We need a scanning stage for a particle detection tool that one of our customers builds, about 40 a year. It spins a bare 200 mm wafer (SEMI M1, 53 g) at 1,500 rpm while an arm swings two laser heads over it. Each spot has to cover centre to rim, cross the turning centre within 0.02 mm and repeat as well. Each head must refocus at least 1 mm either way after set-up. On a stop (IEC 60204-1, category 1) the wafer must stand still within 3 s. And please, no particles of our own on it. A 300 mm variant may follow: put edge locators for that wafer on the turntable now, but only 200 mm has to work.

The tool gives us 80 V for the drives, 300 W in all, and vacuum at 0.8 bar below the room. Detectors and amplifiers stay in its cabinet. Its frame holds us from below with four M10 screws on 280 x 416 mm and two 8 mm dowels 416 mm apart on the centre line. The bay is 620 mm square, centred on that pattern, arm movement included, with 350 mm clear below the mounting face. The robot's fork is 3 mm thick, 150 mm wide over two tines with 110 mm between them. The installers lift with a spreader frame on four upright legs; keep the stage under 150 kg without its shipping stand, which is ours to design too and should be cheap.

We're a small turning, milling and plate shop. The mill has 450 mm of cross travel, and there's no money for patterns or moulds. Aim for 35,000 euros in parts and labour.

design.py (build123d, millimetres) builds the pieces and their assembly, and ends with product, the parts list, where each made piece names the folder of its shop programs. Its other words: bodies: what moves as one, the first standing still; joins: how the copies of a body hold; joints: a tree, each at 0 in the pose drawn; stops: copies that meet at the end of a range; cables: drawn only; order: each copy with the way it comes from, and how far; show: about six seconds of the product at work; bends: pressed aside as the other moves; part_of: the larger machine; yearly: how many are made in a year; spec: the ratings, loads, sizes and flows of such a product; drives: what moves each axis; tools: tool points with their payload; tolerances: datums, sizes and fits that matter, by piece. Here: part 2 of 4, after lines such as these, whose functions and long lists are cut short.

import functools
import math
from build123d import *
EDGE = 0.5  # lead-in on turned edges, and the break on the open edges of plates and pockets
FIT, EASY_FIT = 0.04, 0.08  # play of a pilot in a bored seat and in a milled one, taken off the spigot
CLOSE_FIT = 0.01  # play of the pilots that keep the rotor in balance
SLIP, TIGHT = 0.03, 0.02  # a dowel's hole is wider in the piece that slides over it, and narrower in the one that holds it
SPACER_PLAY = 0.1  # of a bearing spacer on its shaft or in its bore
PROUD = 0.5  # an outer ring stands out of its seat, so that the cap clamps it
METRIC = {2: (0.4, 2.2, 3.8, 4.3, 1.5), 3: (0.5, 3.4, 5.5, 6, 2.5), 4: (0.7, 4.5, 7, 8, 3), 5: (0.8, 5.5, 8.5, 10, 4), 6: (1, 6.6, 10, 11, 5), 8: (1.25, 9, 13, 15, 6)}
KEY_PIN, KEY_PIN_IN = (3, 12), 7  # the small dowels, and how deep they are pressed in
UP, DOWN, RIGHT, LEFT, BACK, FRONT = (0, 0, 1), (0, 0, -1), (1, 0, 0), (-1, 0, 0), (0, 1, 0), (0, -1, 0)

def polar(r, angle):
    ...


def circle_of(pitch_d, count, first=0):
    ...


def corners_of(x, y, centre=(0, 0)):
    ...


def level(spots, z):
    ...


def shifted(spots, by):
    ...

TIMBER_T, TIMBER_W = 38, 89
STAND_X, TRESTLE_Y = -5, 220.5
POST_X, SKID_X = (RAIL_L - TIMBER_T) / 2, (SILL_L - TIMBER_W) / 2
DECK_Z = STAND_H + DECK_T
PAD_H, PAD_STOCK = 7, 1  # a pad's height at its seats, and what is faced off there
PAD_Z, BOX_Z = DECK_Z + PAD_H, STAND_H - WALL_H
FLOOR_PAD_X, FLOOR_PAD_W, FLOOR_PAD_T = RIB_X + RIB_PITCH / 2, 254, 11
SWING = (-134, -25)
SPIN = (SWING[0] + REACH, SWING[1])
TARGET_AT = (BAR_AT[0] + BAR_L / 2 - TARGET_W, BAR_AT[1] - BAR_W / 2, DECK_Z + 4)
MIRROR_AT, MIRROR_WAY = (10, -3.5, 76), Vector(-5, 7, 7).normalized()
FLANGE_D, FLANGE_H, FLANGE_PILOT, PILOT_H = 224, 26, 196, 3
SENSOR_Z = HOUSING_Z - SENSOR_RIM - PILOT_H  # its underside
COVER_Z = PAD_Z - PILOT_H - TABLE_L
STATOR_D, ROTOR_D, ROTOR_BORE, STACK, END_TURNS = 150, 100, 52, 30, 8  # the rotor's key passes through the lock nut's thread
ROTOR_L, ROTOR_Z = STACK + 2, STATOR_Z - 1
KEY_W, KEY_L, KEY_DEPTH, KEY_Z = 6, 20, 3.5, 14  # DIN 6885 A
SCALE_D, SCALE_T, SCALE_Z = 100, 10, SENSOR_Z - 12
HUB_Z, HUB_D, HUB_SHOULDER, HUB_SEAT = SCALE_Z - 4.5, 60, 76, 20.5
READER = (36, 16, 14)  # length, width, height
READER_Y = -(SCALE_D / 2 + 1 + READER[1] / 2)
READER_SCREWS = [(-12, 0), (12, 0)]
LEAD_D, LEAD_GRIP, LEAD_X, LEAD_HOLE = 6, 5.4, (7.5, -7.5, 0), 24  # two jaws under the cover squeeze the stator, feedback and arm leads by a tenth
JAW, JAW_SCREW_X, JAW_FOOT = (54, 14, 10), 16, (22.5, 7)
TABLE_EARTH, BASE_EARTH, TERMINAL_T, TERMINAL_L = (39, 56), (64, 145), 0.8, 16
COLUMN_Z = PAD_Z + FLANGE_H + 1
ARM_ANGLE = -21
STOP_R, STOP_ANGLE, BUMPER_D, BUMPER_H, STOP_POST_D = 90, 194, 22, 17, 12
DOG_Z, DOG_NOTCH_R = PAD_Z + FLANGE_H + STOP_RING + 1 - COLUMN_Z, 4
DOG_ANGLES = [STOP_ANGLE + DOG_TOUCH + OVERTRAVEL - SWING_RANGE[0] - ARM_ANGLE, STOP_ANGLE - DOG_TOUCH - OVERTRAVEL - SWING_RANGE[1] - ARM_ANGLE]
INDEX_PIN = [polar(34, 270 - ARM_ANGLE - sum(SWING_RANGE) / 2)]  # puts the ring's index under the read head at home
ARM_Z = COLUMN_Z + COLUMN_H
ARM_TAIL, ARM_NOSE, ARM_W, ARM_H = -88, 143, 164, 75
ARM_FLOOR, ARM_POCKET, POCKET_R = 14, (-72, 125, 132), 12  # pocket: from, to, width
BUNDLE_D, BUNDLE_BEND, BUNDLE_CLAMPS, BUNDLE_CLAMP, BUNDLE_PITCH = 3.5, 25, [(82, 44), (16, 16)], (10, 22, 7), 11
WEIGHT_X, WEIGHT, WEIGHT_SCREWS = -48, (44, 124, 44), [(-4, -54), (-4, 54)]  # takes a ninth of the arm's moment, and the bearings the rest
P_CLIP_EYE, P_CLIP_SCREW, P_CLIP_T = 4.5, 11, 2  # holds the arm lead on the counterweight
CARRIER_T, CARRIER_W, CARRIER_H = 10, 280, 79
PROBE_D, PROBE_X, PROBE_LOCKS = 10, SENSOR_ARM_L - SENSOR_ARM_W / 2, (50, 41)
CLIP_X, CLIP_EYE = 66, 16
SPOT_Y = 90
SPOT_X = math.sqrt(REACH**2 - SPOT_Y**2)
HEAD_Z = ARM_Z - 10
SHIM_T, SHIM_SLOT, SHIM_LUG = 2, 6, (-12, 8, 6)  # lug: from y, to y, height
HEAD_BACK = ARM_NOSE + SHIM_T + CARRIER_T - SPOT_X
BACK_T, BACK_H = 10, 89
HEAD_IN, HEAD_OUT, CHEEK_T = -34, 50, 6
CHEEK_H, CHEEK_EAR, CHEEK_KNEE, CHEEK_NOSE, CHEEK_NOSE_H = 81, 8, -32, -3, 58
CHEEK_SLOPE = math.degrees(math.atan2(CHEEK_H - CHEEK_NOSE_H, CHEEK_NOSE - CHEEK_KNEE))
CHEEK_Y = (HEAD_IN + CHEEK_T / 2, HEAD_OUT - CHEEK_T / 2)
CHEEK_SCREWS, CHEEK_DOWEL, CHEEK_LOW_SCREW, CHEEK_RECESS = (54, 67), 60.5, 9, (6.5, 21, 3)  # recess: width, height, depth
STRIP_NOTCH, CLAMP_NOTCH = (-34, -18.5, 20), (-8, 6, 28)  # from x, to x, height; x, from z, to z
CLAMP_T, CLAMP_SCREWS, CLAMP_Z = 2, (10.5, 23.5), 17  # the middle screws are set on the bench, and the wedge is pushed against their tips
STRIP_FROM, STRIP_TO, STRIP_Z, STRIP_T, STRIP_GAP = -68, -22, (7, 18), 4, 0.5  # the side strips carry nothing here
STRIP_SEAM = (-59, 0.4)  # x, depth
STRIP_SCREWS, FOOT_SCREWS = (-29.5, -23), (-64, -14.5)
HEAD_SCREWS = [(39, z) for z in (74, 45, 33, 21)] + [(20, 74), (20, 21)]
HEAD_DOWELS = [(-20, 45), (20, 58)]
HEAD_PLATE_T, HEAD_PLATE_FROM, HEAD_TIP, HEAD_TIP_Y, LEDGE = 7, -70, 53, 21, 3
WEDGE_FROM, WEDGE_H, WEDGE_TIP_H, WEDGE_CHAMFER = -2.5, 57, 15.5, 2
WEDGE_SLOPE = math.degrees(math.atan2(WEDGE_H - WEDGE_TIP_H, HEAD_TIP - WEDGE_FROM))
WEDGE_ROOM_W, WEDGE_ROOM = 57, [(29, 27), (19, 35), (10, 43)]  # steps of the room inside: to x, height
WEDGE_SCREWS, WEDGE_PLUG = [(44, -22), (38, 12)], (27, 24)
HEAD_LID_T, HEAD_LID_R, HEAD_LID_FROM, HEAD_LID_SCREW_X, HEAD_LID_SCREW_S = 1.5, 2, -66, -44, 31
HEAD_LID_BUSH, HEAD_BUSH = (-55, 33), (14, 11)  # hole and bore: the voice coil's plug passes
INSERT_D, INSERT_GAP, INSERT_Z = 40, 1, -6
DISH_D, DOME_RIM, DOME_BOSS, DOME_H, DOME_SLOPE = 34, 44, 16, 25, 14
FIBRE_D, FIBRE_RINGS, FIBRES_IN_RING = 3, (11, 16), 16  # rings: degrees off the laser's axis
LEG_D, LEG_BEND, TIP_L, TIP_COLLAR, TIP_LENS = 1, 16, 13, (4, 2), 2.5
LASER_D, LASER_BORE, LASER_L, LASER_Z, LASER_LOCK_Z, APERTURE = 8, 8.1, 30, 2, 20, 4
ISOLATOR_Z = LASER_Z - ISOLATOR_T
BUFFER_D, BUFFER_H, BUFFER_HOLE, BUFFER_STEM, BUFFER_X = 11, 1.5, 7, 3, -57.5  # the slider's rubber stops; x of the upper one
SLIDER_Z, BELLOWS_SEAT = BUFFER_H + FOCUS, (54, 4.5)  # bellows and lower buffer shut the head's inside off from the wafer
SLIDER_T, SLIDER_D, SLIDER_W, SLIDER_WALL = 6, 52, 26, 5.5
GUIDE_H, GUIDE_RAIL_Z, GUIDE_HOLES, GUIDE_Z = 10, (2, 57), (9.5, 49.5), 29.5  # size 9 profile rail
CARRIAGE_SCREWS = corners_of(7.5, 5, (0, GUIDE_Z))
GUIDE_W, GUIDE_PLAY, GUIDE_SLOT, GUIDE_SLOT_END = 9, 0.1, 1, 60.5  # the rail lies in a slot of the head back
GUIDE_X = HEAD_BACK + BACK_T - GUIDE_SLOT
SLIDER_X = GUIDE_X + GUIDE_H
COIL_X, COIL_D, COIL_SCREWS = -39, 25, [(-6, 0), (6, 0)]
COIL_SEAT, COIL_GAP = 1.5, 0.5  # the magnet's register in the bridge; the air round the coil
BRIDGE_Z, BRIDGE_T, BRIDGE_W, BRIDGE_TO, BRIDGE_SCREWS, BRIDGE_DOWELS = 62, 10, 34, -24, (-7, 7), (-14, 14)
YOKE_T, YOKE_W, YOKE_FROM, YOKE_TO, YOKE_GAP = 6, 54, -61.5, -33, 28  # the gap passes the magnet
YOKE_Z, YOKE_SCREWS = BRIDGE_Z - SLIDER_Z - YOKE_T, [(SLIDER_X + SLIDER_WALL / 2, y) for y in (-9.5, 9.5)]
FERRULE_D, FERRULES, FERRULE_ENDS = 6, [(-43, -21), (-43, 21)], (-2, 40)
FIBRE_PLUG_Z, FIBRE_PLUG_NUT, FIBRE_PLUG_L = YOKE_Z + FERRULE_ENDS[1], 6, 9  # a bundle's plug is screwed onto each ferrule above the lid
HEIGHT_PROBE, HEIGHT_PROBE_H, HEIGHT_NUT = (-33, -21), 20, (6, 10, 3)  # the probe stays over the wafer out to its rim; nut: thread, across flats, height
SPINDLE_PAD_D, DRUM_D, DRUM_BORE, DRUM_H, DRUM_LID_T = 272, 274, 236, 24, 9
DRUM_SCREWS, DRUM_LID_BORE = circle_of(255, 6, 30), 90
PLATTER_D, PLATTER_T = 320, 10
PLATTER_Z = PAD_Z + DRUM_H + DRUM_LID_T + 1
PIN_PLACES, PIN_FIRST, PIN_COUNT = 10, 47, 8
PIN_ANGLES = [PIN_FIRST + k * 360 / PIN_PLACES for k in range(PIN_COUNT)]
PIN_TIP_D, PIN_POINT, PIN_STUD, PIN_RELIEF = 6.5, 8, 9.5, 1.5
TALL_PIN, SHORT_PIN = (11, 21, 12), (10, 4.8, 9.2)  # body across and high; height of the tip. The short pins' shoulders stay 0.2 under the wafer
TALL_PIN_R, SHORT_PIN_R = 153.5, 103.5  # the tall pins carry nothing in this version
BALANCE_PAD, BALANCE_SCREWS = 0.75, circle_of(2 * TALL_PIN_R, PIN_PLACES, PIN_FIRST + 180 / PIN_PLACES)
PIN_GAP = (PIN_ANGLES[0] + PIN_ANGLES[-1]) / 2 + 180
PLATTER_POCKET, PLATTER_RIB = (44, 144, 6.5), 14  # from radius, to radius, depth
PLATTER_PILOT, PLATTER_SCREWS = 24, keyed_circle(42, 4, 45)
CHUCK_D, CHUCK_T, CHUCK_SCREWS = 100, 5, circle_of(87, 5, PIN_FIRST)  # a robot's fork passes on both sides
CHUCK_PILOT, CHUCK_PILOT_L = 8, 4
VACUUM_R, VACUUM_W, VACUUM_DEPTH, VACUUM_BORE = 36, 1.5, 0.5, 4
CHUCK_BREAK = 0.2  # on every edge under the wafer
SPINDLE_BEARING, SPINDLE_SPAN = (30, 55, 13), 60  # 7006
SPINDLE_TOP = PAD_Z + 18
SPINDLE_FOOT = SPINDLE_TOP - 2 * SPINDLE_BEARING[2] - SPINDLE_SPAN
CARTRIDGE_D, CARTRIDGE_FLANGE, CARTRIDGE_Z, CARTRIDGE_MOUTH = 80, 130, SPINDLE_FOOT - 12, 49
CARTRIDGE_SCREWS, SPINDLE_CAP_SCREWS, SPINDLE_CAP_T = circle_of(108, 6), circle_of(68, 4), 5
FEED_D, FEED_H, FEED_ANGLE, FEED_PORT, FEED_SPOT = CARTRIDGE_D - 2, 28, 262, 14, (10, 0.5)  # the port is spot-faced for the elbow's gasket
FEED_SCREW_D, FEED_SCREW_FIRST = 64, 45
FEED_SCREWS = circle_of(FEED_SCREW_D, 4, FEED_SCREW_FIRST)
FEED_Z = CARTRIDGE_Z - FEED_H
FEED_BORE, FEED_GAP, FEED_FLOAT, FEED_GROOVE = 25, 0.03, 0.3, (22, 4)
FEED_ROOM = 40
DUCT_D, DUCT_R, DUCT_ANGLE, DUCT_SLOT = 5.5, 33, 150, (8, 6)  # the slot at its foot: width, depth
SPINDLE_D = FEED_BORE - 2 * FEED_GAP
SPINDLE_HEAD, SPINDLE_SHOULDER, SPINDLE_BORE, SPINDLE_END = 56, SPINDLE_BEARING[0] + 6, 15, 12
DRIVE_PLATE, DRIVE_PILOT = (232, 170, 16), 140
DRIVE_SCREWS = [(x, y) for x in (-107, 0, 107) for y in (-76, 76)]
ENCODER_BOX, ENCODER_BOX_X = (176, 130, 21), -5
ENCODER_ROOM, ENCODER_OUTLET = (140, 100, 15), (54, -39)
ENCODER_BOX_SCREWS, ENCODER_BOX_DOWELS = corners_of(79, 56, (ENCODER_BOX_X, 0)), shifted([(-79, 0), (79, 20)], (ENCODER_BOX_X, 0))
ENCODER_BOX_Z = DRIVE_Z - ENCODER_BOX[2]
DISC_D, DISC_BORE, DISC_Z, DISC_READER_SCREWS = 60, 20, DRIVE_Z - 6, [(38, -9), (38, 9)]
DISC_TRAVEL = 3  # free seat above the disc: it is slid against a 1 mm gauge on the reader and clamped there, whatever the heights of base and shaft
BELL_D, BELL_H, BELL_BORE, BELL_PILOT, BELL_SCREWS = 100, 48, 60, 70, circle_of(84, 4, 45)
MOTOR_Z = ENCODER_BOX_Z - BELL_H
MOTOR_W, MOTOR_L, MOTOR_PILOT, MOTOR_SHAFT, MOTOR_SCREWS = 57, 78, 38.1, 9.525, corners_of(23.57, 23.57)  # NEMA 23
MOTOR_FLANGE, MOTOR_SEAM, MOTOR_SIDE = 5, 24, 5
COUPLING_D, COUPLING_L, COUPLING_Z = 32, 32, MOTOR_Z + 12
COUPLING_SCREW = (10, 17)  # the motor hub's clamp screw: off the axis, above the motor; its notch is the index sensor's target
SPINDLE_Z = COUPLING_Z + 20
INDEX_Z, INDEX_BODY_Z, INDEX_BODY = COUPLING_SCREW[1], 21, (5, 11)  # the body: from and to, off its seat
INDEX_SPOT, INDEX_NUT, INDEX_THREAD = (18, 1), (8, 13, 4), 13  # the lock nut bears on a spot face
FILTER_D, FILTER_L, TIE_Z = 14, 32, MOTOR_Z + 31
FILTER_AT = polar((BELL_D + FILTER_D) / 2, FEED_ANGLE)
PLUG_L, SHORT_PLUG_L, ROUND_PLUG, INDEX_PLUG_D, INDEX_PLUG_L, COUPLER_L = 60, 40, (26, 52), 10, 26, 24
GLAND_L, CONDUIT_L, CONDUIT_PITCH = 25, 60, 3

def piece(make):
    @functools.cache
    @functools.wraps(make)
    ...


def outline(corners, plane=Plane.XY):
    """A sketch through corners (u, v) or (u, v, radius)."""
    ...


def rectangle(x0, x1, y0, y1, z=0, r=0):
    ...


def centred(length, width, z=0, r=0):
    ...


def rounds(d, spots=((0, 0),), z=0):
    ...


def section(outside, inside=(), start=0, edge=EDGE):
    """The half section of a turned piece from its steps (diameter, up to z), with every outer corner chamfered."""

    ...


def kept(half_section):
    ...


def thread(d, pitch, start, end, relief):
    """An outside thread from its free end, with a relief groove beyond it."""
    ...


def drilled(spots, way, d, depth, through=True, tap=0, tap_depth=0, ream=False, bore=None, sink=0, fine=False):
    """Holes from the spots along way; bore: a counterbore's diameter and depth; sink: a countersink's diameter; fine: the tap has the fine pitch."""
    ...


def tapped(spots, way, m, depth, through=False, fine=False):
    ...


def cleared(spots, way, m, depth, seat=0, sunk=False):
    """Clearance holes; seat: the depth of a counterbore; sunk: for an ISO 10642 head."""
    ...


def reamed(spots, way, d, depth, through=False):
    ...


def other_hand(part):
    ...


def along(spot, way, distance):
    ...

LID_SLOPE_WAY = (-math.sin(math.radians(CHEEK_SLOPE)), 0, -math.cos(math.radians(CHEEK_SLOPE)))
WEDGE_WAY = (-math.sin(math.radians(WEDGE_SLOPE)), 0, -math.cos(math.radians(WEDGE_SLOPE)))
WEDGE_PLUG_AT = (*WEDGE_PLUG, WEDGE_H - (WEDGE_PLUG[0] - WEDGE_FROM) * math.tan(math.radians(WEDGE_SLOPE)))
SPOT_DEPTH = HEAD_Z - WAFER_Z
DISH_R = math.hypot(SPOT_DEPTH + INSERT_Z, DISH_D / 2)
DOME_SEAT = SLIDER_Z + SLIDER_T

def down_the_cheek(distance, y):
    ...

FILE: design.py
@piece
def make_far_head_back():
    with BuildPart() as back:
        extrude(rectangle(HEAD_BACK, HEAD_BACK + BACK_T, HEAD_IN + CHEEK_T, HEAD_OUT - CHEEK_T), BACK_H)
        tapped([(HEAD_BACK, y, z) for y, z in HEAD_SCREWS], RIGHT, 5, BACK_T, through=True)
        reamed([(HEAD_BACK, y, z) for y, z in HEAD_DOWELS], RIGHT, 4 - TIGHT, BACK_T, through=True)
        side = (GUIDE_W + GUIDE_PLAY) / 2
        extrude(outline([(-side, 0), (side, 0), (side, GUIDE_SLOT_END, 3.5), (-side, GUIDE_SLOT_END, 3.5)], Plane.YZ.offset(GUIDE_X)), GUIDE_SLOT, mode=Mode.SUBTRACT)
        tapped([(HEAD_BACK, 0, z) for z in GUIDE_HOLES], RIGHT, 3, BACK_T - GUIDE_SLOT, through=True)
        reamed([(HEAD_BACK + BACK_T, y, BRIDGE_Z + BRIDGE_T / 2) for y in BRIDGE_DOWELS], LEFT, KEY_PIN[0] - TIGHT, BACK_T, through=True)
        cleared([(HEAD_BACK, y, BRIDGE_Z + BRIDGE_T / 2) for y in BRIDGE_SCREWS], RIGHT, 3, BACK_T, seat=4)
        for y, way in ((HEAD_IN + CHEEK_T, BACK), (HEAD_OUT - CHEEK_T, FRONT)):
            tapped([(HEAD_BACK + BACK_T / 2, y, z) for z in (*CHEEK_SCREWS, CHEEK_LOW_SCREW)], way, 3, 8)
            reamed([(HEAD_BACK + BACK_T / 2, y, CHEEK_DOWEL)], way, 3 - TIGHT, 7)
    return back.part


@piece
def make_near_head_back():
    with BuildPart() as back:
        other_hand(make_far_head_back())
    return back.part


@piece
def make_far_cheek():
    with BuildPart() as cheek:
        (start, end, roof), (face, low, high), ear = STRIP_NOTCH, CLAMP_NOTCH, HEAD_BACK + CHEEK_EAR
        side = [(HEAD_BACK, 0), (start, 0), (start, roof, 1.6), (end, roof, 1.6), (end, 0), (CHEEK_NOSE, 0), (CHEEK_NOSE, low), (face, low, 1.6)]
        side += [(face, CLAMP_Z - 3), (face - 4, CLAMP_Z - 3, 1.6), (face - 4, CLAMP_Z + 3, 1.6), (face, CLAMP_Z + 3), (face, high, 1.6), (CHEEK_NOSE, high)]
        side += [(CHEEK_NOSE, CHEEK_NOSE_H), (CHEEK_KNEE, CHEEK_H, 2), (ear, CHEEK_H, 2), (ear, BACK_H), (HEAD_BACK, BACK_H)]
        extrude(outline(side, Plane.XZ), CHEEK_T / 2, both=True)
        x, (width, height, depth) = HEAD_BACK + BACK_T / 2, CHEEK_RECESS
        extrude(outline([(*corner, 2) for corner in corners_of(width / 2, height / 2, (x, CHEEK_DOWEL))], Plane.XZ.offset(-CHEEK_T / 2)), depth, mode=Mode.SUBTRACT)
        cleared([(x, CHEEK_T / 2 - depth, z) for z in CHEEK_SCREWS], FRONT, 3, CHEEK_T - depth)
        reamed([(x, CHEEK_T / 2 - depth, CHEEK_DOWEL)], FRONT, 3 + SLIP, CHEEK_T - depth, through=True)
        cleared([(x, CHEEK_T / 2, CHEEK_LOW_SCREW)], FRONT, 3, CHEEK_T)
        tapped([(x, 0, 0) for x in FOOT_SCREWS], UP, 3, 6)
        tapped([(face, 0, z) for z in CLAMP_SCREWS], LEFT, 2, 4)
        tapped([(HEAD_LID_SCREW_X, 0, CHEEK_H)], DOWN, 3, 6)
        tapped([down_the_cheek(HEAD_LID_SCREW_S, 0)], LID_SLOPE_WAY, 3, 6)
    return cheek.part


@piece
def make_near_cheek():
    with BuildPart() as cheek:
        other_hand(make_far_cheek())
    return cheek.part


@piece
def make_far_side_strip():
    with BuildPart() as strip:
        start, end, roof = STRIP_NOTCH
        block = [(start + STRIP_GAP, 0), (end - STRIP_GAP, 0), (end - STRIP_GAP, roof - STRIP_GAP, 1.2), (start + STRIP_GAP, roof - STRIP_GAP, 1.2)]
        extrude(outline(block, Plane.XZ.offset(CHEEK_T / 2)), -CHEEK_T - STRIP_GAP)
        (x, depth), face = STRIP_SEAM, CHEEK_T / 2 + STRIP_GAP + STRIP_T
        extrude(rectangle(STRIP_FROM, STRIP_TO, face - STRIP_T, face, STRIP_Z[0]), STRIP_Z[1] - STRIP_Z[0])
        extrude(outline([(x - depth, face), (x, face - depth), (x + depth, face)]), STRIP_Z[1], mode=Mode.SUBTRACT)
        tapped([(x, 0, 0) for x in STRIP_SCREWS], UP, 3, 6)
    return strip.part


@piece
def make_near_side_strip():
    with BuildPart() as strip:
        other_hand(make_far_side_strip())
    return strip.part


@piece
def make_clamp_plate():
    with BuildPart() as plate:
        extrude(centred(CLAMP_NOTCH[2] - CLAMP_NOTCH[1] - 3.4, CHEEK_T), CLAMP_T)
        cleared([(z - CLAMP_Z, 0, CLAMP_T) for z in CLAMP_SCREWS], DOWN, 2, CLAMP_T)
        tapped([(0, 0, CLAMP_T)], DOWN, 2, CLAMP_T, through=True)
    return plate.part


def head_plan(start, z):
    taper = (HEAD_OUT - HEAD_TIP_Y) / (HEAD_TIP - CHEEK_NOSE)
    rear = [(CHEEK_NOSE, HEAD_OUT), (start, HEAD_OUT)] if start < CHEEK_NOSE else [(start, HEAD_OUT - taper * (start - CHEEK_NOSE))]
    return outline([(start, HEAD_IN), (HEAD_TIP, HEAD_IN, 3), (HEAD_TIP, HEAD_TIP_Y, 3), *rear], Plane.XY.offset(z))


@piece
def make_far_head_plate():
    with BuildPart() as plate:
        extrude(head_plan(HEAD_PLATE_FROM, -HEAD_PLATE_T), HEAD_PLATE_T)
        extrude(rounds(INSERT_D + 2 * INSERT_GAP), -HEAD_PLATE_T, mode=Mode.SUBTRACT)
        extrude(rounds(BELLOWS_SEAT[0]), -BELLOWS_SEAT[1], mode=Mode.SUBTRACT)
        for y, out in zip(CHEEK_Y, (-1, 1)):
            for start, end in ((STRIP_NOTCH[0], FOOT_SCREWS[1] + 4.5), (HEAD_PLATE_FROM - 4, FOOT_SCREWS[0] + 4.5)):
                extrude(rectangle(start, end, y - out * 4, y + out * 12, -HEAD_PLATE_T, 3.5), HEAD_PLATE_T - LEDGE, mode=Mode.SUBTRACT)
            cleared([(x, y, -LEDGE) for x in STRIP_SCREWS + FOOT_SCREWS], UP, 3, LEDGE)
        cleared(level(WEDGE_SCREWS, -HEAD_PLATE_T), UP, 3, HEAD_PLATE_T, seat=3.2)
        drilled([(COIL_X, 0, -HEAD_PLATE_T)], UP, BUFFER_HOLE, HEAD_PLATE_T)
        tapped(level([HEIGHT_PROBE], -HEAD_PLATE_T), UP, HEIGHT_NUT[0], HEAD_PLATE_T, through=True, fine=True)
    return plate.part


@piece
def make_near_head_plate():
    with BuildPart() as plate:
        other_hand(make_far_head_plate())
    return plate.part


def wedge_edges():
    """The two sloping edges of the far wedge: top, tip, and the way out across each."""
    edges = []
    for y0, y1, way in ((HEAD_IN, HEAD_IN, -1), (HEAD_OUT, HEAD_TIP_Y, 1)):
        top, tip = Vector(CHEEK_NOSE, y0, WEDGE_H + (WEDGE_FROM - CHEEK_NOSE) * math.tan(math.radians(WEDGE_SLOPE))), Vector(HEAD_TIP, y1, WEDGE_TIP_H)
        edges.append((top, tip, (tip - top).cross(Vector(WEDGE_WAY)).normalized() * way))
    return edges


@piece
def make_far_wedge():
    with BuildPart() as wedge:
        extrude(head_plan(WEDGE_FROM, 0), WEDGE_H + 5)
        slope = Plane((WEDGE_FROM, 0, WEDGE_H), x_dir=(0, 1, 0), z_dir=-Vector(WEDGE_WAY))
        split(bisect_by=slope, keep=Keep.BOTTOM)
        for top, _, outward in wedge_edges():
            split(bisect_by=Plane(top - outward * WEDGE_CHAMFER, z_dir=outward + slope.z_dir), keep=Keep.BOTTOM)
        for end, height in WEDGE_ROOM:
            extrude(rectangle(WEDGE_FROM - 10, end, -WEDGE_ROOM_W / 2, WEDGE_ROOM_W / 2, r=7.5), height, mode=Mode.SUBTRACT)
        tapped(level(WEDGE_SCREWS, 0), UP, 3, 8)
        tapped([WEDGE_PLUG_AT], WEDGE_WAY, 3, 6)
    return wedge.part


@piece
def make_near_wedge():
    with BuildPart() as wedge:
        other_hand(make_far_wedge())
    return wedge.part


@piece
def make_far_head_lid():
    with BuildPart() as lid:
        knee = CHEEK_KNEE + HEAD_LID_T * math.tan(math.radians(CHEEK_SLOPE / 2))
        x, _, z = along((CHEEK_NOSE, 0, CHEEK_NOSE_H), LID_SLOPE_WAY, -HEAD_LID_T)
        side = [(HEAD_LID_FROM, CHEEK_H), (CHEEK_KNEE, CHEEK_H, HEAD_LID_R), (CHEEK_NOSE, CHEEK_NOSE_H), (x, z), (knee, CHEEK_H + HEAD_LID_T, HEAD_LID_R + HEAD_LID_T), (HEAD_LID_FROM, CHEEK_H + HEAD_LID_T)]
        extrude(outline(side, Plane.XZ.offset(-HEAD_OUT)), HEAD_OUT - HEAD_IN)
        drilled(level(FERRULES, CHEEK_H), UP, FERRULE_D + 2, HEAD_LID_T)
        drilled(level([HEAD_LID_BUSH], CHEEK_H), UP, HEAD_BUSH[0], HEAD_LID_T)
        cleared([(HEAD_LID_SCREW_X, y, CHEEK_H) for y in CHEEK_Y], UP, 3, HEAD_LID_T)
        cleared([down_the_cheek(HEAD_LID_SCREW_S, y) for y in CHEEK_Y], -Vector(LID_SLOPE_WAY), 3, HEAD_LID_T)
    return lid.part


@piece
def make_near_head_lid():
    with BuildPart() as lid:
        other_hand(make_far_head_lid())
    return lid.part


@piece
def make_bridge():
    with BuildPart() as bridge:
        root = HEAD_BACK + BACK_T
        extrude(outline([(root, -BRIDGE_W / 2), (BRIDGE_TO, -BRIDGE_W / 2, 8), (BRIDGE_TO, BRIDGE_W / 2, 8), (root, BRIDGE_W / 2)]), BRIDGE_T)
        extrude(rounds(COIL_D, [(COIL_X, 0)]), COIL_SEAT, mode=Mode.SUBTRACT)
        cleared(level(shifted(COIL_SCREWS, (COIL_X, 0)), COIL_SEAT), UP, 3, BRIDGE_T - COIL_SEAT)
        drilled([(BUFFER_X, 0, 0)], UP, BUFFER_HOLE, BUFFER_STEM + 0.5, through=False)
        tapped([(root, y, BRIDGE_T / 2) for y in BRIDGE_SCREWS], RIGHT, 3, 8)
        reamed([(root, y, BRIDGE_T / 2) for y in BRIDGE_DOWELS], RIGHT, KEY_PIN[0] + SLIP, 6)
    return bridge.part


@piece
def make_focus_slider():
    with BuildPart() as slider:
        with BuildSketch(Plane.XY.offset(SLIDER_Z)):
            Circle(SLIDER_D / 2)
            Rectangle(-SLIDER_X, SLIDER_W, align=(Align.MAX, Align.CENTER))
            fillet(vertices().filter_by(lambda v: v.X > SLIDER_X + 1 and abs(v.Y) > 1), 8)
            Circle(INSERT_D / 2, mode=Mode.SUBTRACT)
        extrude(amount=SLIDER_T)
        extrude(rectangle(SLIDER_X, SLIDER_X + SLIDER_WALL, -SLIDER_W / 2, SLIDER_W / 2, SLIDER_Z), YOKE_Z - SLIDER_Z)
        tapped(level(YOKE_SCREWS, YOKE_Z), DOWN, 3, 7)
        cleared([(SLIDER_X + SLIDER_WALL, y, z) for y, z in CARRIAGE_SCREWS], LEFT, 3, SLIDER_WALL, sunk=True)
        cleared([(COIL_X, 0, SLIDER_Z)], UP, 3, SLIDER_T, sunk=True)
        tapped([(SLIDER_D / 2, 0, SLIDER_Z + SLIDER_T / 2)], LEFT, 3, (SLIDER_D - INSERT_D) / 2 + 0.5, through=True)
    return slider.part


@piece
def make_ferrule_yoke():
    with BuildPart() as yoke:
        extrude(rectangle(YOKE_FROM, YOKE_TO, -YOKE_W / 2, YOKE_W / 2, r=2), YOKE_T)
        with BuildSketch():
            with Locations((COIL_X + YOKE_GAP / 2, 0)):
                SlotCenterToCenter(YOKE_GAP, YOKE_GAP)
        extrude(amount=YOKE_T, mode=Mode.SUBTRACT)
        cleared(level(YOKE_SCREWS, YOKE_T), DOWN, 3, YOKE_T, sunk=True)
        reamed(level(FERRULES, YOKE_T), DOWN, FERRULE_D, YOKE_T, through=True)
        tapped([(YOKE_TO, y, YOKE_T / 2) for _, y in FERRULES], LEFT, 3, YOKE_TO - FERRULES[0][0] - FERRULE_D / 2 + 0.5, through=True)
    return yoke.part


def fibre_ways():
    """The direction of each fibre, seen from the laser spot."""
    pitch = 360 / FIBRES_IN_RING
    return [Vector(*polar(math.sin(math.radians(off)), (k + 0.5) * pitch), math.cos(math.radians(off))) for off in FIBRE_RINGS for k in range(FIBRES_IN_RING)]


def fibre_mouth(way):
    """Where a fibre leaves the top of the dome."""
    slope = math.tan(math.radians(DOME_SLOPE))
    return Vector(0, 0, -SPOT_DEPTH) + way * ((SPOT_DEPTH + DOME_SEAT + 1.5 + slope * DOME_RIM / 2) / (way.Z + slope * math.hypot(way.X, way.Y)))


@piece
def make_fibre_dome():
    with BuildPart() as dome:
        body, rim, crown = (INSERT_D - FIT) / 2, DOME_SEAT + 1.5, DOME_SEAT + 1.5 + (DOME_RIM - DOME_BOSS) / 2 * math.tan(math.radians(DOME_SLOPE))
        aperture = (APERTURE / 2, math.sqrt(DISH_R**2 - (APERTURE / 2) ** 2) - SPOT_DEPTH)
        with BuildSketch(Plane.XZ) as half:
            with BuildLine():
                Polyline((DISH_D / 2, INSERT_Z), (body - EDGE, INSERT_Z), (body, INSERT_Z + EDGE), (body, DOME_SEAT), (DOME_RIM / 2, DOME_SEAT), (DOME_RIM / 2, rim), (DOME_BOSS / 2, crown),
                         (DOME_BOSS / 2, DOME_H), (LASER_BORE / 2, DOME_H), (LASER_BORE / 2, ISOLATOR_Z), (aperture[0], ISOLATOR_Z), aperture)
                RadiusArc(aperture, (DISH_D / 2, INSERT_Z), DISH_R)
            make_face()
        kept(half.sketch)
        revolve(axis=Axis.Z)
        for way in fibre_ways():
            mouth = fibre_mouth(way) + way * 0.1
            drilled([mouth], -way, FIBRE_D, (mouth - Vector(0, 0, -SPOT_DEPTH)).length - DISH_R + 0.2)
        tapped([(DOME_BOSS / 2, 0, LASER_LOCK_Z)], LEFT, 3, (DOME_BOSS - LASER_D) / 2 + 0.5, through=True)
    return dome.part


# ---------------------------------------------------------------- spindle


@piece
def make_cartridge():
    with BuildPart() as cartridge:
        top, foot = SPINDLE_TOP - PROUD - PAD_Z, CARTRIDGE_Z - PAD_Z
        revolve(section([(FEED_D, -PAD_H - 2), (CARTRIDGE_D - FIT, 0), (CARTRIDGE_FLANGE, top)], [(CARTRIDGE_MOUTH, SPINDLE_FOOT - PAD_Z), (SPINDLE_BEARING[1], top)], start=foot), Axis.Z)
        cleared(level(CARTRIDGE_SCREWS, top), DOWN, 6, top, seat=top - 9)
        tapped(level(SPINDLE_CAP_SCREWS, top), DOWN, 4, 8)
        tapped(level(circle_of(FEED_SCREW_D, 4, FEED_ANGLE + FEED_SCREW_FIRST), foot), UP, 4, 9)
        for z, way in ((top, DOWN), (foot, UP)):
            drilled(level([polar(DUCT_R, DUCT_ANGLE)], z), way, DUCT_D, math.ceil((top - foot) / 2) + 1, through=False)
        with BuildSketch(Plane.XY.offset(foot)):
            SlotCenterPoint(polar(CARTRIDGE_MOUTH / 2 + 3, DUCT_ANGLE), polar(DUCT_R, DUCT_ANGLE), DUCT_SLOT[0])
        extrude(amount=DUCT_SLOT[1], mode=Mode.SUBTRACT)
    return cartridge.part

@piece
def make_spindle_shaft():
    with BuildPart() as shaft:
        up = lambda z: z - SPINDLE_Z
        steps = [(SPINDLE_END, up(ENCODER_BOX_Z)), (DISC_BORE - FIT, up(DISC_Z + DISC_TRAVEL)), (SPINDLE_D, up(CARTRIDGE_Z + 2)), (SPINDLE_BEARING[0], up(SPINDLE_TOP)), (SPINDLE_SHOULDER, up(SPINDLE_TOP + 6)),
                 (SPINDLE_HEAD, up(PLATTER_Z)), (PLATTER_PILOT - CLOSE_FIT, up(PLATTER_Z + 4))]
        revolve(section(steps), Axis.Z)
        thread(SPINDLE_BEARING[0], 1.5, up(CARTRIDGE_Z + 2), up(SPINDLE_FOOT - 1), 3)
        drilled([(0, 0, up(PLATTER_Z + 4))], DOWN, SPINDLE_BORE, PLATTER_Z + 4 - FEED_Z - FEED_PORT + 3, through=False)
        (root, width), port = FEED_GROOVE, up(FEED_Z + FEED_PORT)
        revolve(outline(corners_of(2, width / 2, (root / 2 + 2, port)), Plane.XZ), Axis.Z, mode=Mode.SUBTRACT)
        drilled([(root / 2, 0, port)], LEFT, 3, (root - SPINDLE_BORE) / 2 + 0.5)
        tapped(level(PLATTER_SCREWS, up(PLATTER_Z)), DOWN, 5, PLATTER_Z - SPINDLE_TOP - 6, through=True)
    return shaft.part


@piece
def make_spindle_inner_spacer():
    with BuildPart() as spacer:
        revolve(section([(SPINDLE_SHOULDER, SPINDLE_SPAN)], [(SPINDLE_BEARING[0] + SPACER_PLAY, SPINDLE_SPAN)]), Axis.Z)
    return spacer.part


@piece
def make_spindle_outer_spacer():
    with BuildPart() as spacer:
        revolve(section([(SPINDLE_BEARING[1] - SPACER_PLAY, SPINDLE_SPAN)], [(CARTRIDGE_MOUTH - 1, SPINDLE_SPAN)]), Axis.Z)
    return spacer.part


@piece
def make_spindle_cap():
    with BuildPart() as cap:
        revolve(section([(CARTRIDGE_D + 4, SPINDLE_CAP_T)], [(CARTRIDGE_MOUTH, 1), (SPINDLE_BEARING[0] + 7, SPINDLE_CAP_T)]), Axis.Z)
        cleared(level(SPINDLE_CAP_SCREWS, SPINDLE_CAP_T), DOWN, 4, SPINDLE_CAP_T)
        drilled(level(circle_of(2 * DUCT_R, len(SPINDLE_CAP_SCREWS), DUCT_ANGLE), SPINDLE_CAP_T), DOWN, DUCT_D, SPINDLE_CAP_T)  # one lies over the duct, however the cap is turned
    return cap.part


@piece
def make_feed_ring():
    with BuildPart() as ring:
        top = FEED_H + PILOT_H
        revolve(section([(FEED_D, FEED_H), (CARTRIDGE_MOUTH - FEED_FLOAT, top)], [(FEED_BORE, FEED_H), (FEED_ROOM, top)]), Axis.Z)
        cleared(level(FEED_SCREWS, FEED_H), DOWN, 4, FEED_H)
        drilled([(FEED_D / 2, 0, FEED_PORT)], LEFT, 4.2, (FEED_D - FEED_BORE) / 2 + 0.5, tap=5, tap_depth=8, bore=FEED_SPOT)
    return ring.part


@piece
def make_drum():
    with BuildPart() as drum:
        revolve(section([(DRUM_D, DRUM_H)], [(DRUM_BORE, DRUM_H)]), Axis.Z)
        cleared(level(DRUM_SCREWS, DRUM_H), DOWN, 5, DRUM_H)
    return drum.part


@piece
def make_drum_lid():
    with BuildPart() as lid:
        revolve(section([(DRUM_BORE - 0.2, 0), (DRUM_D, DRUM_LID_T)], [(DRUM_BORE - 12, DRUM_LID_T - 4), (DRUM_LID_BORE, DRUM_LID_T)], start=-2), Axis.Z)
        cleared(level(DRUM_SCREWS, DRUM_LID_T), DOWN, 5, DRUM_LID_T, seat=5.5)
    return lid.part


@piece
def make_platter():
    with BuildPart() as platter:
        revolve(section([(PLATTER_D, PLATTER_T)], [(PLATTER_PILOT + 4, 1.2), (PLATTER_PILOT, 5), (CHUCK_PILOT, PLATTER_T - 1.2), (14.5, PLATTER_T)], edge=0.3), Axis.Z)
        inner, outer, depth = PLATTER_POCKET
        with BuildSketch(mode=Mode.PRIVATE) as pockets:
            Circle(outer)
            Circle(inner, mode=Mode.SUBTRACT)
            with PolarLocations(outer / 2, PIN_PLACES, PIN_FIRST):
                Rectangle(outer + 2, PLATTER_RIB, mode=Mode.SUBTRACT)
            fillet(vertices(), 6)
        in_gap, *others = pockets.faces().sort_by_distance((*polar(outer, PIN_GAP), 0))
        extrude(in_gap, depth - BALANCE_PAD, dir=UP, mode=Mode.SUBTRACT)
        extrude(Sketch(others), depth, dir=UP, mode=Mode.SUBTRACT)
        tapped(level([polar(r, a) for r in (TALL_PIN_R, SHORT_PIN_R) for a in PIN_ANGLES], PLATTER_T), DOWN, 6, PLATTER_T, through=True)
        drilled(level(BALANCE_SCREWS, PLATTER_T), DOWN, 4.2, 7.5, through=False, tap=5, tap_depth=6.2)
        tapped(level(CHUCK_SCREWS, PLATTER_T), DOWN, 3, PLATTER_T, through=True)
        cleared(level(PLATTER_SCREWS, PLATTER_T), DOWN, 5, PLATTER_T, seat=5.5)
    return platter.part


@piece
def make_chuck_plate():
    with BuildPart() as chuck:
        revolve(section([(CHUCK_PILOT - CLOSE_FIT, 0), (CHUCK_D, CHUCK_T)], start=-CHUCK_PILOT_L, edge=0.3), Axis.Z)
        with BuildSketch(Plane.XY.offset(CHUCK_T)):
            Circle(VACUUM_R + VACUUM_W / 2)
            Circle(VACUUM_R - VACUUM_W / 2, mode=Mode.SUBTRACT)
            with PolarLocations(VACUUM_R / 2, len(CHUCK_SCREWS), PIN_ANGLES[1]):
                Rectangle(VACUUM_R, VACUUM_W)
            Circle(VACUUM_BORE / 2)
        extrude(amount=-VACUUM_DEPTH, mode=Mode.SUBTRACT)
        cleared(level(CHUCK_SCREWS, CHUCK_T), DOWN, 3, CHUCK_T, seat=3.2)
        chamfer(edges().group_by(Axis.Z)[-1].sort_by(SortBy.LENGTH)[:-1], CHUCK_BREAK)
        drilled([(0, 0, CHUCK_T)], DOWN, VACUUM_BORE, CHUCK_T + CHUCK_PILOT_L)
    return chuck.part


def pin_section(d, height, tip_h):
    tip, land = PIN_TIP_D / 2, tip_h - PIN_POINT
    with BuildSketch(Plane.XZ) as half:
        with BuildLine():
            Polyline((0.6, height + tip_h), (0, height + tip_h), (0, -PIN_STUD), (2.2, -PIN_STUD), (3, 0.8 - PIN_STUD), (3, 0), (d / 2, 0), (d / 2, height), (tip, height), (tip, height + land))
            TangentArc((tip, height + land), (0.6, height + tip_h), tangent=(0, 1))
        make_face()
    return kept(half.sketch)


@piece
def make_tall_pin():
    with BuildPart() as pin:
        revolve(pin_section(*TALL_PIN), Axis.Z)
        thread(6, 1, -PIN_STUD, -PIN_RELIEF, PIN_RELIEF)
    return pin.part


@piece
def make_short_pin():
    with BuildPart() as pin:
        revolve(pin_section(*SHORT_PIN), Axis.Z)
        thread(6, 1, -PIN_STUD, -PIN_RELIEF, PIN_RELIEF)
    return pin.part


@piece
def make_drive_plate():
    with BuildPart() as plate:
        length, width, height = DRIVE_PLATE
        extrude(centred(length, width, r=4), height)
        extrude(rounds(DRIVE_PILOT - EASY_FIT, z=height), PILOT_H)
        chamfer(faces().sort_by(Axis.Z)[-1].edges(), EDGE)
        extrude(rounds(FEED_BORE + 3), height + PILOT_H, mode=Mode.SUBTRACT)
        cleared(level(DRIVE_SCREWS, 0), UP, 5, height)
        drilled(level([FILTER_AT], 0), UP, 6, height + PILOT_H)
        tapped(level(ENCODER_BOX_SCREWS, 0), UP, 5, 11)
        reamed(level(ENCODER_BOX_DOWELS, 0), UP, 5 - TIGHT, 10)
        tapped(level(DISC_READER_SCREWS, 0), UP, 3, 8)
    return plate.part


@piece
def make_encoder_box():
    with BuildPart() as box:
        length, width, height = ENCODER_BOX
        floor = height - ENCODER_ROOM[2]
        extrude(Pos(ENCODER_BOX_X, 0) * centred(length, width, r=3), height)
        extrude(Pos(ENCODER_BOX_X, 0) * centred(*ENCODER_ROOM[:2], floor, r=10), height, mode=Mode.SUBTRACT)
        extrude(rounds(BELL_PILOT), floor, mode=Mode.SUBTRACT)
        cleared(level(ENCODER_BOX_SCREWS, 0), UP, 5, height, seat=5.5)
        cleared(level(BELL_SCREWS, floor), DOWN, 5, floor)
        reamed(level(ENCODER_BOX_DOWELS, height), DOWN, 5 + SLIP, 10)
        drilled(level([FILTER_AT], height), DOWN, 6, height)
        tapped(level([ENCODER_OUTLET], 0), UP, 16, floor, through=True)
    return box.part


@piece
def make_motor_housing():
    with BuildPart() as housing:
        revolve(section([(BELL_D, BELL_H), (BELL_PILOT - FIT, BELL_H + PILOT_H)], [(MOTOR_PILOT + FIT, 11), (BELL_BORE, BELL_H + PILOT_H)]), Axis.Z)
        tapped(level(BELL_SCREWS, BELL_H), DOWN, 5, 12)
        tapped(level(MOTOR_SCREWS, 0), UP, 4, 9)
        wall = (BELL_D - BELL_BORE) / 2
        drilled([(-BELL_D / 2, 0, INDEX_Z)], RIGHT, 7, wall + 0.5, tap=INDEX_NUT[0], tap_depth=INDEX_THREAD + 4, bore=INDEX_SPOT, fine=True)
        drilled([(COUPLING_SCREW[0], BELL_D / 2, COUPLING_SCREW[1])], FRONT, 10, wall + 5)  # for the coupling's key
    return housing.part


# ---------------------------------------------------------------- bought parts


def turned_from(points):
    """A plain revolved body from (radius, z) corners."""
    revolve(outline(points, Plane.XZ), Axis.Z)


def socket(key, top, depth):
    with BuildSketch(Plane.XY.offset(top)) as hexagon:
        RegularPolygon(key / 2, 6, major_radius=False)
    extrude(hexagon.sketch, -depth, mode=Mode.SUBTRACT)


def shank(m, length):
    return [(0, -length), (0.38 * m, -length), (m / 2, 0.12 * m - length)]


@piece
def make_cap_screw(m, length):
    with BuildPart() as screw:
        head = METRIC[m][2] / 2
        turned_from([*shank(m, length), (m / 2, 0), (head, 0), (head, 0.9 * m), (0.9 * head, m), (0, m)])
        socket(METRIC[m][4], m, 0.55 * m)
    return screw.part


@piece
def make_sunk_screw(m, length):
    with BuildPart() as screw:
        turned_from([*shank(m, length), (m / 2, -0.62 * m), (1.12 * m, 0), (0, 0)])
        socket(2 * m / 3, 0, 0.44 * m)
    return screw.part


@piece
def make_set_screw(m, length):
    with BuildPart() as screw:
        turned_from([*shank(m, length), (m / 2, 0), (0, 0)])
        socket(m / 2, 0, 0.45 * m)
    return screw.part


@piece
def make_wood_screw(length=70):
    with BuildPart() as screw:
        turned_from([(0, -length), (0.2, -length), (2.5, 6 - length), (2.5, -2.5), (5, 0), (0, 0)])
        socket(3, 0, 2.2)
    return screw.part


@piece
def make_dowel(d, length):
    with BuildPart() as dowel:
        revolve(section([(d, length)], edge=d / 10), Axis.Z)
    return dowel.part


@piece
def make_sleeve(outside, bore, length):
    with BuildPart() as sleeve:
        revolve(section([(outside, length)], [(bore, length)], edge=0.3), Axis.Z)
    return sleeve.part


@piece
def make_bearing_ring(size, outer):
    with BuildPart() as ring:
        bore, outside, width = size
        middle, wall = (bore + outside) / 2, (outside - bore) * 0.3
        if outer:
            revolve(section([(outside, width)], [(outside - wall, 1.5), (middle + 0.1, width - 1.5), (outside - wall, width)], edge=0.6), Axis.Z)
        else:
            revolve(section([(bore + wall, 1.5), (middle - 0.1, width - 1.5), (bore + wall, width)], [(bore, width)], edge=0.6), Axis.Z)
    return ring.part


@piece
def make_lock_nut(bore, outside, face, height):
    with BuildPart() as nut:
        turned_from([(bore / 2, -height), (outside / 2, -height), (outside / 2, -2), (face / 2, 0), (bore / 2, 0)])
        with BuildSketch():
            with PolarLocations(outside / 2, 4):
                Rectangle(outside / 11, outside / 10)
        extrude(amount=-height, mode=Mode.SUBTRACT)
    return nut.part


@piece
def make_sensor_nut(m, across, height):
    with BuildPart() as nut:
        with BuildSketch():
            RegularPolygon(across / 2, 6, major_radius=False)
            Circle(m / 2, mode=Mode.SUBTRACT)
        extrude(amount=height)
    return nut.part


@piece
def make_dust_bellows():
    with BuildPart() as bellows:
        foot, waist, lip, wall = (BELLOWS_SEAT[0] / 2, -BELLOWS_SEAT[1]), (INSERT_D / 2 + 2, -0.5), (SLIDER_D / 2 - 0.5, SLIDER_Z + 0.3), 0.7
        turned_from([foot, waist, lip, *[(r - wall, z) for r, z in (lip, waist, foot)]])
    return bellows.part


@piece
def make_buffer():
    with BuildPart() as buffer:
        revolve(section([(BUFFER_HOLE + 0.2, 0), (BUFFER_D, BUFFER_H)], start=-BUFFER_STEM), Axis.Z)
    return buffer.part


@piece
def make_fibre_tip():
    with BuildPart() as tip:
        revolve(section([(FIBRE_D - FIT, 0), TIP_COLLAR], [(TIP_LENS, 0.3 - TIP_L), (0, TIP_COLLAR[1])], start=-TIP_L, edge=0), Axis.Z)
    return tip.part


@piece
def make_o_ring(bore, cord):
    with BuildPart() as ring:
        Torus((bore + cord) / 2, cord / 2)
    return ring.part


@piece
def make_eye_bolt():
    with BuildPart() as eye:
        turned_from([*shank(6, 11), (3, 0), (6.5, 0), (6.5, 3), (4, 6.5), (0, 6.5)])
        with Locations((0, 0, 16.5)):
            Torus(10, 2.5, rotation=(90, 0, 0))
    return eye.part


@piece
def make_stator():
    with BuildPart() as stator:
        revolve(section([(STATOR_D - 10, 0), (STATOR_D - FIT, STACK), (STATOR_D - 10, STACK + END_TURNS)], [(ROTOR_D + 5, 0), (ROTOR_D + 1.2, STACK), (ROTOR_D + 5, STACK + END_TURNS)], start=-END_TURNS), Axis.Z)
    return stator.part


@piece
def make_rotor():
    with BuildPart() as rotor:
        revolve(section([(ROTOR_D, ROTOR_L)], [(ROTOR_BORE, ROTOR_L)]), Axis.Z)
        extrude(rectangle(0, ROTOR_BORE / 2 + 2.8, -KEY_W / 2, KEY_W / 2), ROTOR_L, mode=Mode.SUBTRACT)
    return rotor.part


@piece
def make_key():
    with BuildPart() as key:
        with BuildSketch(Plane((ROTOR_BORE / 2 - KEY_DEPTH, 0, KEY_Z), x_dir=UP, z_dir=RIGHT)):
            SlotOverall(KEY_L, KEY_W)
        extrude(amount=KEY_W)
    return key.part


@piece
def make_encoder_ring():
    with BuildPart() as ring:
        revolve(section([(SCALE_D, SCALE_T)], [(HUB_D, SCALE_T)], edge=0.3), Axis.Z)
        drilled(level(INDEX_PIN, SCALE_T), DOWN, KEY_PIN[0] + 0.2, SCALE_T)
    return ring.part


@piece
def make_read_head():
    with BuildPart() as head:
        extrude(centred(*READER[:2], r=2), READER[2])
        cleared(level(READER_SCREWS, READER[2]), DOWN, 3, READER[2])
    return head.part


@piece
def make_grommet(hole, bore, panel):
    with BuildPart() as grommet:
        revolve(section([(hole + (hole - bore) / 2, -panel), (hole, 0), (hole + 4, 2)], [(bore, 2)], start=-panel - 2), Axis.Z)
    return grommet.part


@piece
def make_earth_terminal(m=5):
    with BuildPart() as terminal:
        length, thickness = TERMINAL_L * m / 5, TERMINAL_T
        extrude(rounds(1.9 * m), thickness)
        extrude(rectangle(0, length - m, -0.4 * m, 0.4 * m), thickness)
        extrude(Plane((length, 0, 0.44 * m), z_dir=LEFT) * rounds(0.8 * m), length / 2)
        drilled([(0, 0, thickness)], DOWN, m + 0.3, thickness)
    return terminal.part


@piece
def make_p_clip():
    with BuildPart() as clip:
        extrude(Plane((0, 0, P_CLIP_EYE), z_dir=RIGHT) * rounds(2 * P_CLIP_EYE), 5, both=True)
        extrude(rectangle(-5, 5, -1, P_CLIP_SCREW + 5), P_CLIP_T)
        drilled([(-5, 0, P_CLIP_EYE)], RIGHT, LEAD_GRIP, 10)
        cleared([(0, P_CLIP_SCREW, P_CLIP_T)], DOWN, 4, P_CLIP_T)
    return clip.part


@piece
def make_bundle_clamp():
    with BuildPart() as clamp:
        length, width, height = BUNDLE_CLAMP
        extrude(outline([(-width / 2, 0), (width / 2, 0), (width / 2, height, 3), (-width / 2, height, 3)], Plane.YZ), length / 2, both=True)
        drilled([(-length / 2, side * BUNDLE_PITCH / 2, height / 2) for side in (-1, 1)], RIGHT, BUNDLE_D, length)
        cleared([(0, 0, height)], DOWN, 3, height)
    return clamp.part


@piece
def make_gland():
    with BuildPart() as gland:
        turned_from([(5, -8), (8, -8), (8, 0), (7.6, 0), (7.6, 5.5), (10.6, 5.5), (10.6, 19.5), (7.6, GLAND_L), (4, GLAND_L), (4, 19.5), (5, 19.5)])
        with BuildSketch():
            RegularPolygon(9.5, 6, major_radius=False)
            Circle(5, mode=Mode.SUBTRACT)
        extrude(amount=3.5)
    return gland.part


@piece
def make_wafer_sensor():
    with BuildPart() as sensor:
        revolve(section([(PROBE_D, 0), (PROBE_D + 3, 3)], start=-36), Axis.Z)
    return sensor.part


@piece
def make_cable_clip():
    with BuildPart() as clip:
        extrude(centred(13, 13, r=2), 3)
        extrude(rectangle(-2.5, 2.5, -5.5, 5.5, r=1), CLIP_EYE + 6)
        drilled([(-2.5, 0, CLIP_EYE)], RIGHT, 6, 5)
    return clip.part


@piece
def make_guide_rail():
    with BuildPart() as rail:
        extrude(rectangle(GUIDE_X, GUIDE_X + 6.5, -GUIDE_W / 2, GUIDE_W / 2, GUIDE_RAIL_Z[0]), GUIDE_RAIL_Z[1] - GUIDE_RAIL_Z[0])
        cleared([(GUIDE_X + 6.5, 0, z) for z in (*GUIDE_HOLES, GUIDE_Z)], LEFT, 3, 6.5, seat=3.5)
    return rail.part


@piece
def make_guide_carriage():
    with BuildPart() as carriage:
        extrude(rectangle(GUIDE_X + 2, SLIDER_X, -10, 10, GUIDE_Z - 14.5), 29)
        extrude(rectangle(GUIDE_X, GUIDE_X + 6.5 + SLIP, -GUIDE_W / 2 - SLIP, GUIDE_W / 2 + SLIP), BACK_H, mode=Mode.SUBTRACT)
        tapped([(SLIDER_X, y, z) for y, z in CARRIAGE_SCREWS], LEFT, 3, 3)  # MGN9C: M3, only 3 deep, so its screws engage 2.5
    return carriage.part


@piece
def make_coil_magnet():
    with BuildPart() as magnet:
        revolve(section([(COIL_D - FIT, 0)], [(COIL_D - 4, -10), (0, 0)], start=-38), Axis.Z)
        tapped(level(COIL_SCREWS, 0), DOWN, 3, 10, through=True)
    return magnet.part


@piece
def make_focus_coil():
    with BuildPart() as coil:
        revolve(section([(COIL_D - 4 - 2 * COIL_GAP, 36)], [(0, 10), (COIL_D - 9, 36)]), Axis.Z)
        tapped([(0, 0, 0)], UP, 3, 6)
    return coil.part


@piece
def make_laser():
    with BuildPart() as laser:
        revolve(section([(LASER_D, LASER_L)], [(3, 3), (0, LASER_L)]), Axis.Z)
    return laser.part


@piece
def make_ferrule():
    with BuildPart() as ferrule:
        revolve(section([(FERRULE_D + 2, 0), (FERRULE_D - FIT, FERRULE_ENDS[1])], start=FERRULE_ENDS[0]), Axis.Z)
    return ferrule.part


@piece
def make_fibre_plug():
    with BuildPart() as plug:
        revolve(section([(FERRULE_D + 3, 2), (BUNDLE_D + 2, FIBRE_PLUG_L)], [(FERRULE_D, 0), (0, FIBRE_PLUG_L)], start=-FIBRE_PLUG_NUT), Axis.Z)
    return plug.part


@piece
def make_height_probe():
    with BuildPart() as probe:
        revolve(section([(HEIGHT_NUT[0], HEIGHT_PROBE_H)], start=-HEAD_PLATE_T), Axis.Z)
    return probe.part


@piece
def make_elbow():
    with BuildPart() as elbow:
        reach = (BELL_D + FILTER_D) / 2 - FEED_D / 2 + FEED_SPOT[1]
        revolve(section([(5, 0), (8, reach + 5)], [(2.5, reach + 1), (0, reach + 5)], start=-5), Axis.Z)
        extrude(Plane((0, 0, reach), z_dir=RIGHT) * rounds(7), 14)
        drilled([(14, 0, reach)], LEFT, 4, 14, through=True)
    return elbow.part


@piece
def make_encoder_disc():
    with BuildPart() as disc:
        revolve(section([(DISC_BORE + 10, -1.5), (DISC_D, 0)], [(DISC_BORE, 0)], start=-7.5, edge=0.3), Axis.Z)
    return disc.part


@piece
def make_disc_reader():
    with BuildPart() as reader:
        extrude(rectangle(FEED_BORE / 2 + 4, 44, -14, 14, r=2), -5)
        extrude(rectangle(30, 42, 14, 20), -5)  # the socket, with its plug
        cleared(level(DISC_READER_SCREWS, 0), DOWN, 3, 5)
    return reader.part


@piece
def make_coupling():
    with BuildPart() as coupling:
        folds = [(COUPLING_D - (2 if k % 2 else 8), 10 + k * 1.5) for k in range(9)]
        revolve(section([(COUPLING_D, 9), *folds, (COUPLING_D, COUPLING_L)], [(MOTOR_SHAFT, 12), (18, 20), (SPINDLE_END, COUPLING_L)], edge=0.3), Axis.Z)
        drilled([(COUPLING_SCREW[0], COUPLING_D / 2, MOTOR_Z + COUPLING_SCREW[1] - COUPLING_Z)], FRONT, 6, COUPLING_D / 2 - 4)
    return coupling.part


@piece
def make_spindle_motor():
    with BuildPart() as motor:
        half = MOTOR_W / 2
        for top, foot, inset in ((0, MOTOR_SEAM, 0), (MOTOR_SEAM, MOTOR_SEAM + 1, 0.5), (MOTOR_SEAM + 1, MOTOR_L, 0)):
            extrude(rectangle(inset - half - MOTOR_SIDE, half - inset, inset - half, half - inset, -top, r=2), top - foot)
        extrude(rounds(MOTOR_PILOT), 1.6)
        drilled(level(MOTOR_SCREWS, -MOTOR_L), UP, 5, MOTOR_L, bore=(METRIC[4][3], MOTOR_L - MOTOR_FLANGE))
        drilled([(0, 0, 1.6)], DOWN, MOTOR_SHAFT + 0.1, 60)
    return motor.part


@piece
def make_index_sensor():
    with BuildPart() as sensor:
        extrude(rounds(INDEX_NUT[0], z=-INDEX_THREAD), INDEX_THREAD + INDEX_BODY[0])
        extrude(rounds(6), COUPLING_D / 2 + 2 - BELL_D / 2 + INDEX_SPOT[1])
        extrude(Pos(INDEX_BODY_Z - INDEX_Z, 0) * centred(19, 12, INDEX_BODY[0], r=2), INDEX_BODY[1] - INDEX_BODY[0])
    return sensor.part


@piece
def make_filter():
    with BuildPart() as body:
        revolve(section([(FILTER_D - 1, 1.5), (FILTER_D - 5, 3), (FILTER_D, FILTER_L)], [(4, FILTER_L)]), Axis.Z)
    return body.part


@piece
def make_housing_tie():
    with BuildPart() as tie:
        reach = (BELL_D + FILTER_D) / 2
        lean = math.degrees(math.acos((BELL_D - FILTER_D) / 2 / reach))
        for more, mode in ((1, Mode.ADD), (0, Mode.SUBTRACT)):
            with BuildSketch():
                big, small = BELL_D / 2 + more, FILTER_D / 2 + more
                with BuildLine():
                    ThreePointArc(polar(big, lean), (-big, 0), polar(big, -lean))
                    nose = shifted([polar(small, -lean), (small, 0), polar(small, lean)], (reach, 0))
                    Line(polar(big, -lean), nose[0])
                    ThreePointArc(*nose)
                    Line(nose[2], polar(big, lean))
                make_face()
            extrude(amount=3, dir=UP, mode=mode)
        with Locations((*polar(BELL_D / 2 + 4, -lean + 22), 1.5)):
            Box(5, 5, 5, rotation=(0, 0, -lean))
    return tie.part


@piece
def make_tie_mount():
    with BuildPart() as mount:
        extrude(centred(17, 14, r=1.5), 4)
        extrude(centred(9, 5, 1.5), 3, mode=Mode.SUBTRACT)
    return mount.part


@piece
def make_d_plug(width, length=PLUG_L):
    """A D plug in its metal hood: the mouth on z = 0, the cable leaves at the top."""
    with BuildPart() as plug:
        w = width / 2
        extrude(outline([(-w, 6), (w, 6), (w, 16), (w - 4, 16), (w - 4, 0.6 * length, 4), (9, length - 8, 4), (9, length), (-9, length), (-9, length - 8, 4), (4 - w, 0.6 * length, 4), (4 - w, 16), (-w, 16)], Plane.XZ), 8, both=True)
        extrude(outline([(7 - w, 4, 2), (8.5 - w, -4, 2), (w - 8.5, -4, 2), (w - 7, 4, 2)]), 6, dir=UP)
        extrude(rounds(5, [(3 - w, 0), (w - 3, 0)], 1), 19)
        extrude(rounds(5, [(0, 0)]).moved(Location((0, 9, 0.7 * length), (90, 0, 0))), 18)
    return plug.part


@piece
def make_round_plug():
    with BuildPart() as plug:
        across, length = ROUND_PLUG
        revolve(section([(across, 14), (across - 4, 36), (16, length)], [(18, 8), (0, length)], edge=1), Axis.Z)
    return plug.part


@piece
def make_index_plug():
    with BuildPart() as plug:
        revolve(section([(INDEX_PLUG_D, 16), (7, INDEX_PLUG_L)], [(6, 5), (0, INDEX_PLUG_L)]), Axis.Z)
    return plug.part


@piece
def make_fibre_coupler():
    with BuildPart() as coupler:
        revolve(section([(44, 15), (22, COUPLER_L)], [(13, 6), (0, COUPLER_L)], start=3, edge=1), Axis.Z)
        extrude(rounds(7, z=2), 4)  # the head of the screw in its middle
        socket(3, 2, -2)
    return coupler.part


# ---------------------------------------------------------------- places

STAND, DECK = Pos(STAND_X, 0, 0), Pos(0, 0, DECK_Z)
TRESTLES = [STAND * Rot(0, 0, turn) * Pos(0, -TRESTLE_Y, 0) for turn in (0, 180)]
SKIDS = [STAND * Rot(0, 0, turn) * Pos(SKID_X, 0, TIMBER_T) for turn in (0, 180)]
TABLE, SPINDLE = Pos(*SWING, 0), Pos(*SPIN, 0)
TURRET = TABLE * Rot(0, 0, ARM_ANGLE)
ARM = TURRET * Pos(0, 0, ARM_Z)
CARRIER = ARM * Pos(ARM_NOSE, 0, 0)
SENSOR_ARM = CARRIER * Pos(CARRIER_T, 0, 0)
LEAD_CLAMP = ARM * Location(Plane((WEIGHT_X + WEIGHT[0] / 2, 0, ARM_FLOOR + WEIGHT[2] / 2), x_dir=UP, z_dir=RIGHT))  # keeps the twist of the arm lead off its plug
HEADS = {side: TURRET * Pos(SPOT_X, side * SPOT_Y, HEAD_Z) for side in (-1, 1)}
NEAR, FAR = HEADS.values()
SHIMS = [head * Location(Plane((HEAD_BACK - SHIM_T * (side > 0), 0, 0), x_dir=(0, side, 0), z_dir=(side, 0, 0))) for side, head in HEADS.items()]
CLAMPS = {side: [ARM * Pos(x, side * y, ARM_H) for x, y in BUNDLE_CLAMPS] for side in HEADS}
DOGS = [TURRET * Rot(0, 0, angle) * Pos(0, 0, COLUMN_Z + DOG_Z) for angle in DOG_ANGLES]
STOP = TABLE * Pos(*polar(STOP_R, STOP_ANGLE), PAD_Z + FLANGE_H)
FEED_RING = SPINDLE * Rot(0, 0, FEED_ANGLE) * Pos(0, 0, FEED_Z)
COVER, SENSOR_PLATE = TABLE * Pos(0, 0, COVER_Z), TABLE * Pos(0, 0, SENSOR_Z)
READ_HEAD = SENSOR_PLATE * Pos(0, READER_Y, -READER[2])
JAWS = [COVER * Rot(0, 0, turn) * Pos(0, 0, -JAW[2]) for turn in (0, 180)]
EARTHS = [SENSOR_PLATE * Location(Plane((*TABLE_EARTH, 0), x_dir=(4, -3, 0), z_dir=DOWN)), SPINDLE * Location(Plane((*BASE_EARTH, BOX_Z - FLOOR_PAD_T - PAD_STOCK), x_dir=FRONT, z_dir=DOWN))]
GLAND = SPINDLE * Location(Plane((*ENCODER_OUTLET, ENCODER_BOX_Z), z_dir=DOWN))
INDEX_SEAT = SPINDLE * Location(Plane((INDEX_SPOT[1] - BELL_D / 2, 0, MOTOR_Z + INDEX_Z), x_dir=UP, z_dir=LEFT))
CONDUIT = SPINDLE * Location(Plane((20, -42, 146), z_dir=(-1, 0, -3)))
TARGET = Pos(*TARGET_AT)
MIRROR = TARGET * Location(Plane(MIRROR_AT, z_dir=MIRROR_WAY))
TABLE_PLUG = Pos(-44, -90, 0) * Rot(0, 0, -52)
MOTOR_PLUG = Pos(101, -62, 0)
DISC_PLUG = Location(Plane((78, -108, ROUND_PLUG[0] / 2), z_dir=(5, 3, 0)))
FEEDBACK_PLUG = Location(Plane((-72, 126, 9), x_dir=BACK, z_dir=RIGHT))
ENCODER_PLUG = Location(Plane((-68, 166, 20), x_dir=UP, z_dir=RIGHT))
FERRITE = Location(Plane((70, 134, 69), z_dir=(-8, 5, -4)))
INDEX_PLUG = Location(Plane((-52, 80, INDEX_PLUG_D / 2), z_dir=(5, -1, 0)))
PROBE_PLUG = Location(Plane((-27, -112, 694), x_dir=(5, 0, 4), z_dir=BACK))
COUPLERS = [Location(Plane((132, 8, 687), z_dir=(-1, 5, -1))), Location(Plane((120, 44, 727), z_dir=(-5, 1, -3)))]


def seats(frame, spots, way):
    """Where screws or dowels stand that go in along way."""
    return [frame * Location(Plane(spot, z_dir=-Vector(way))) for spot in spots]


def on_heads(spots, way=DOWN):
    """The same on both heads, the near one first."""
    return [seat for side, head in HEADS.items() for seat in seats(head, [(x, side * y, z) for x, y, z in spots], (way[0], side * way[1], way[2]))]

def on_cheeks(spots, way):
    """The same on all four cheeks, from the near one to the far one; y counts outward from the cheek's middle."""
    return [seat for cheek, out in CHEEKS for seat in seats(cheek, [(x, out * y, z) for x, y, z in spots], (way[0], out * way[1], way[2]))]
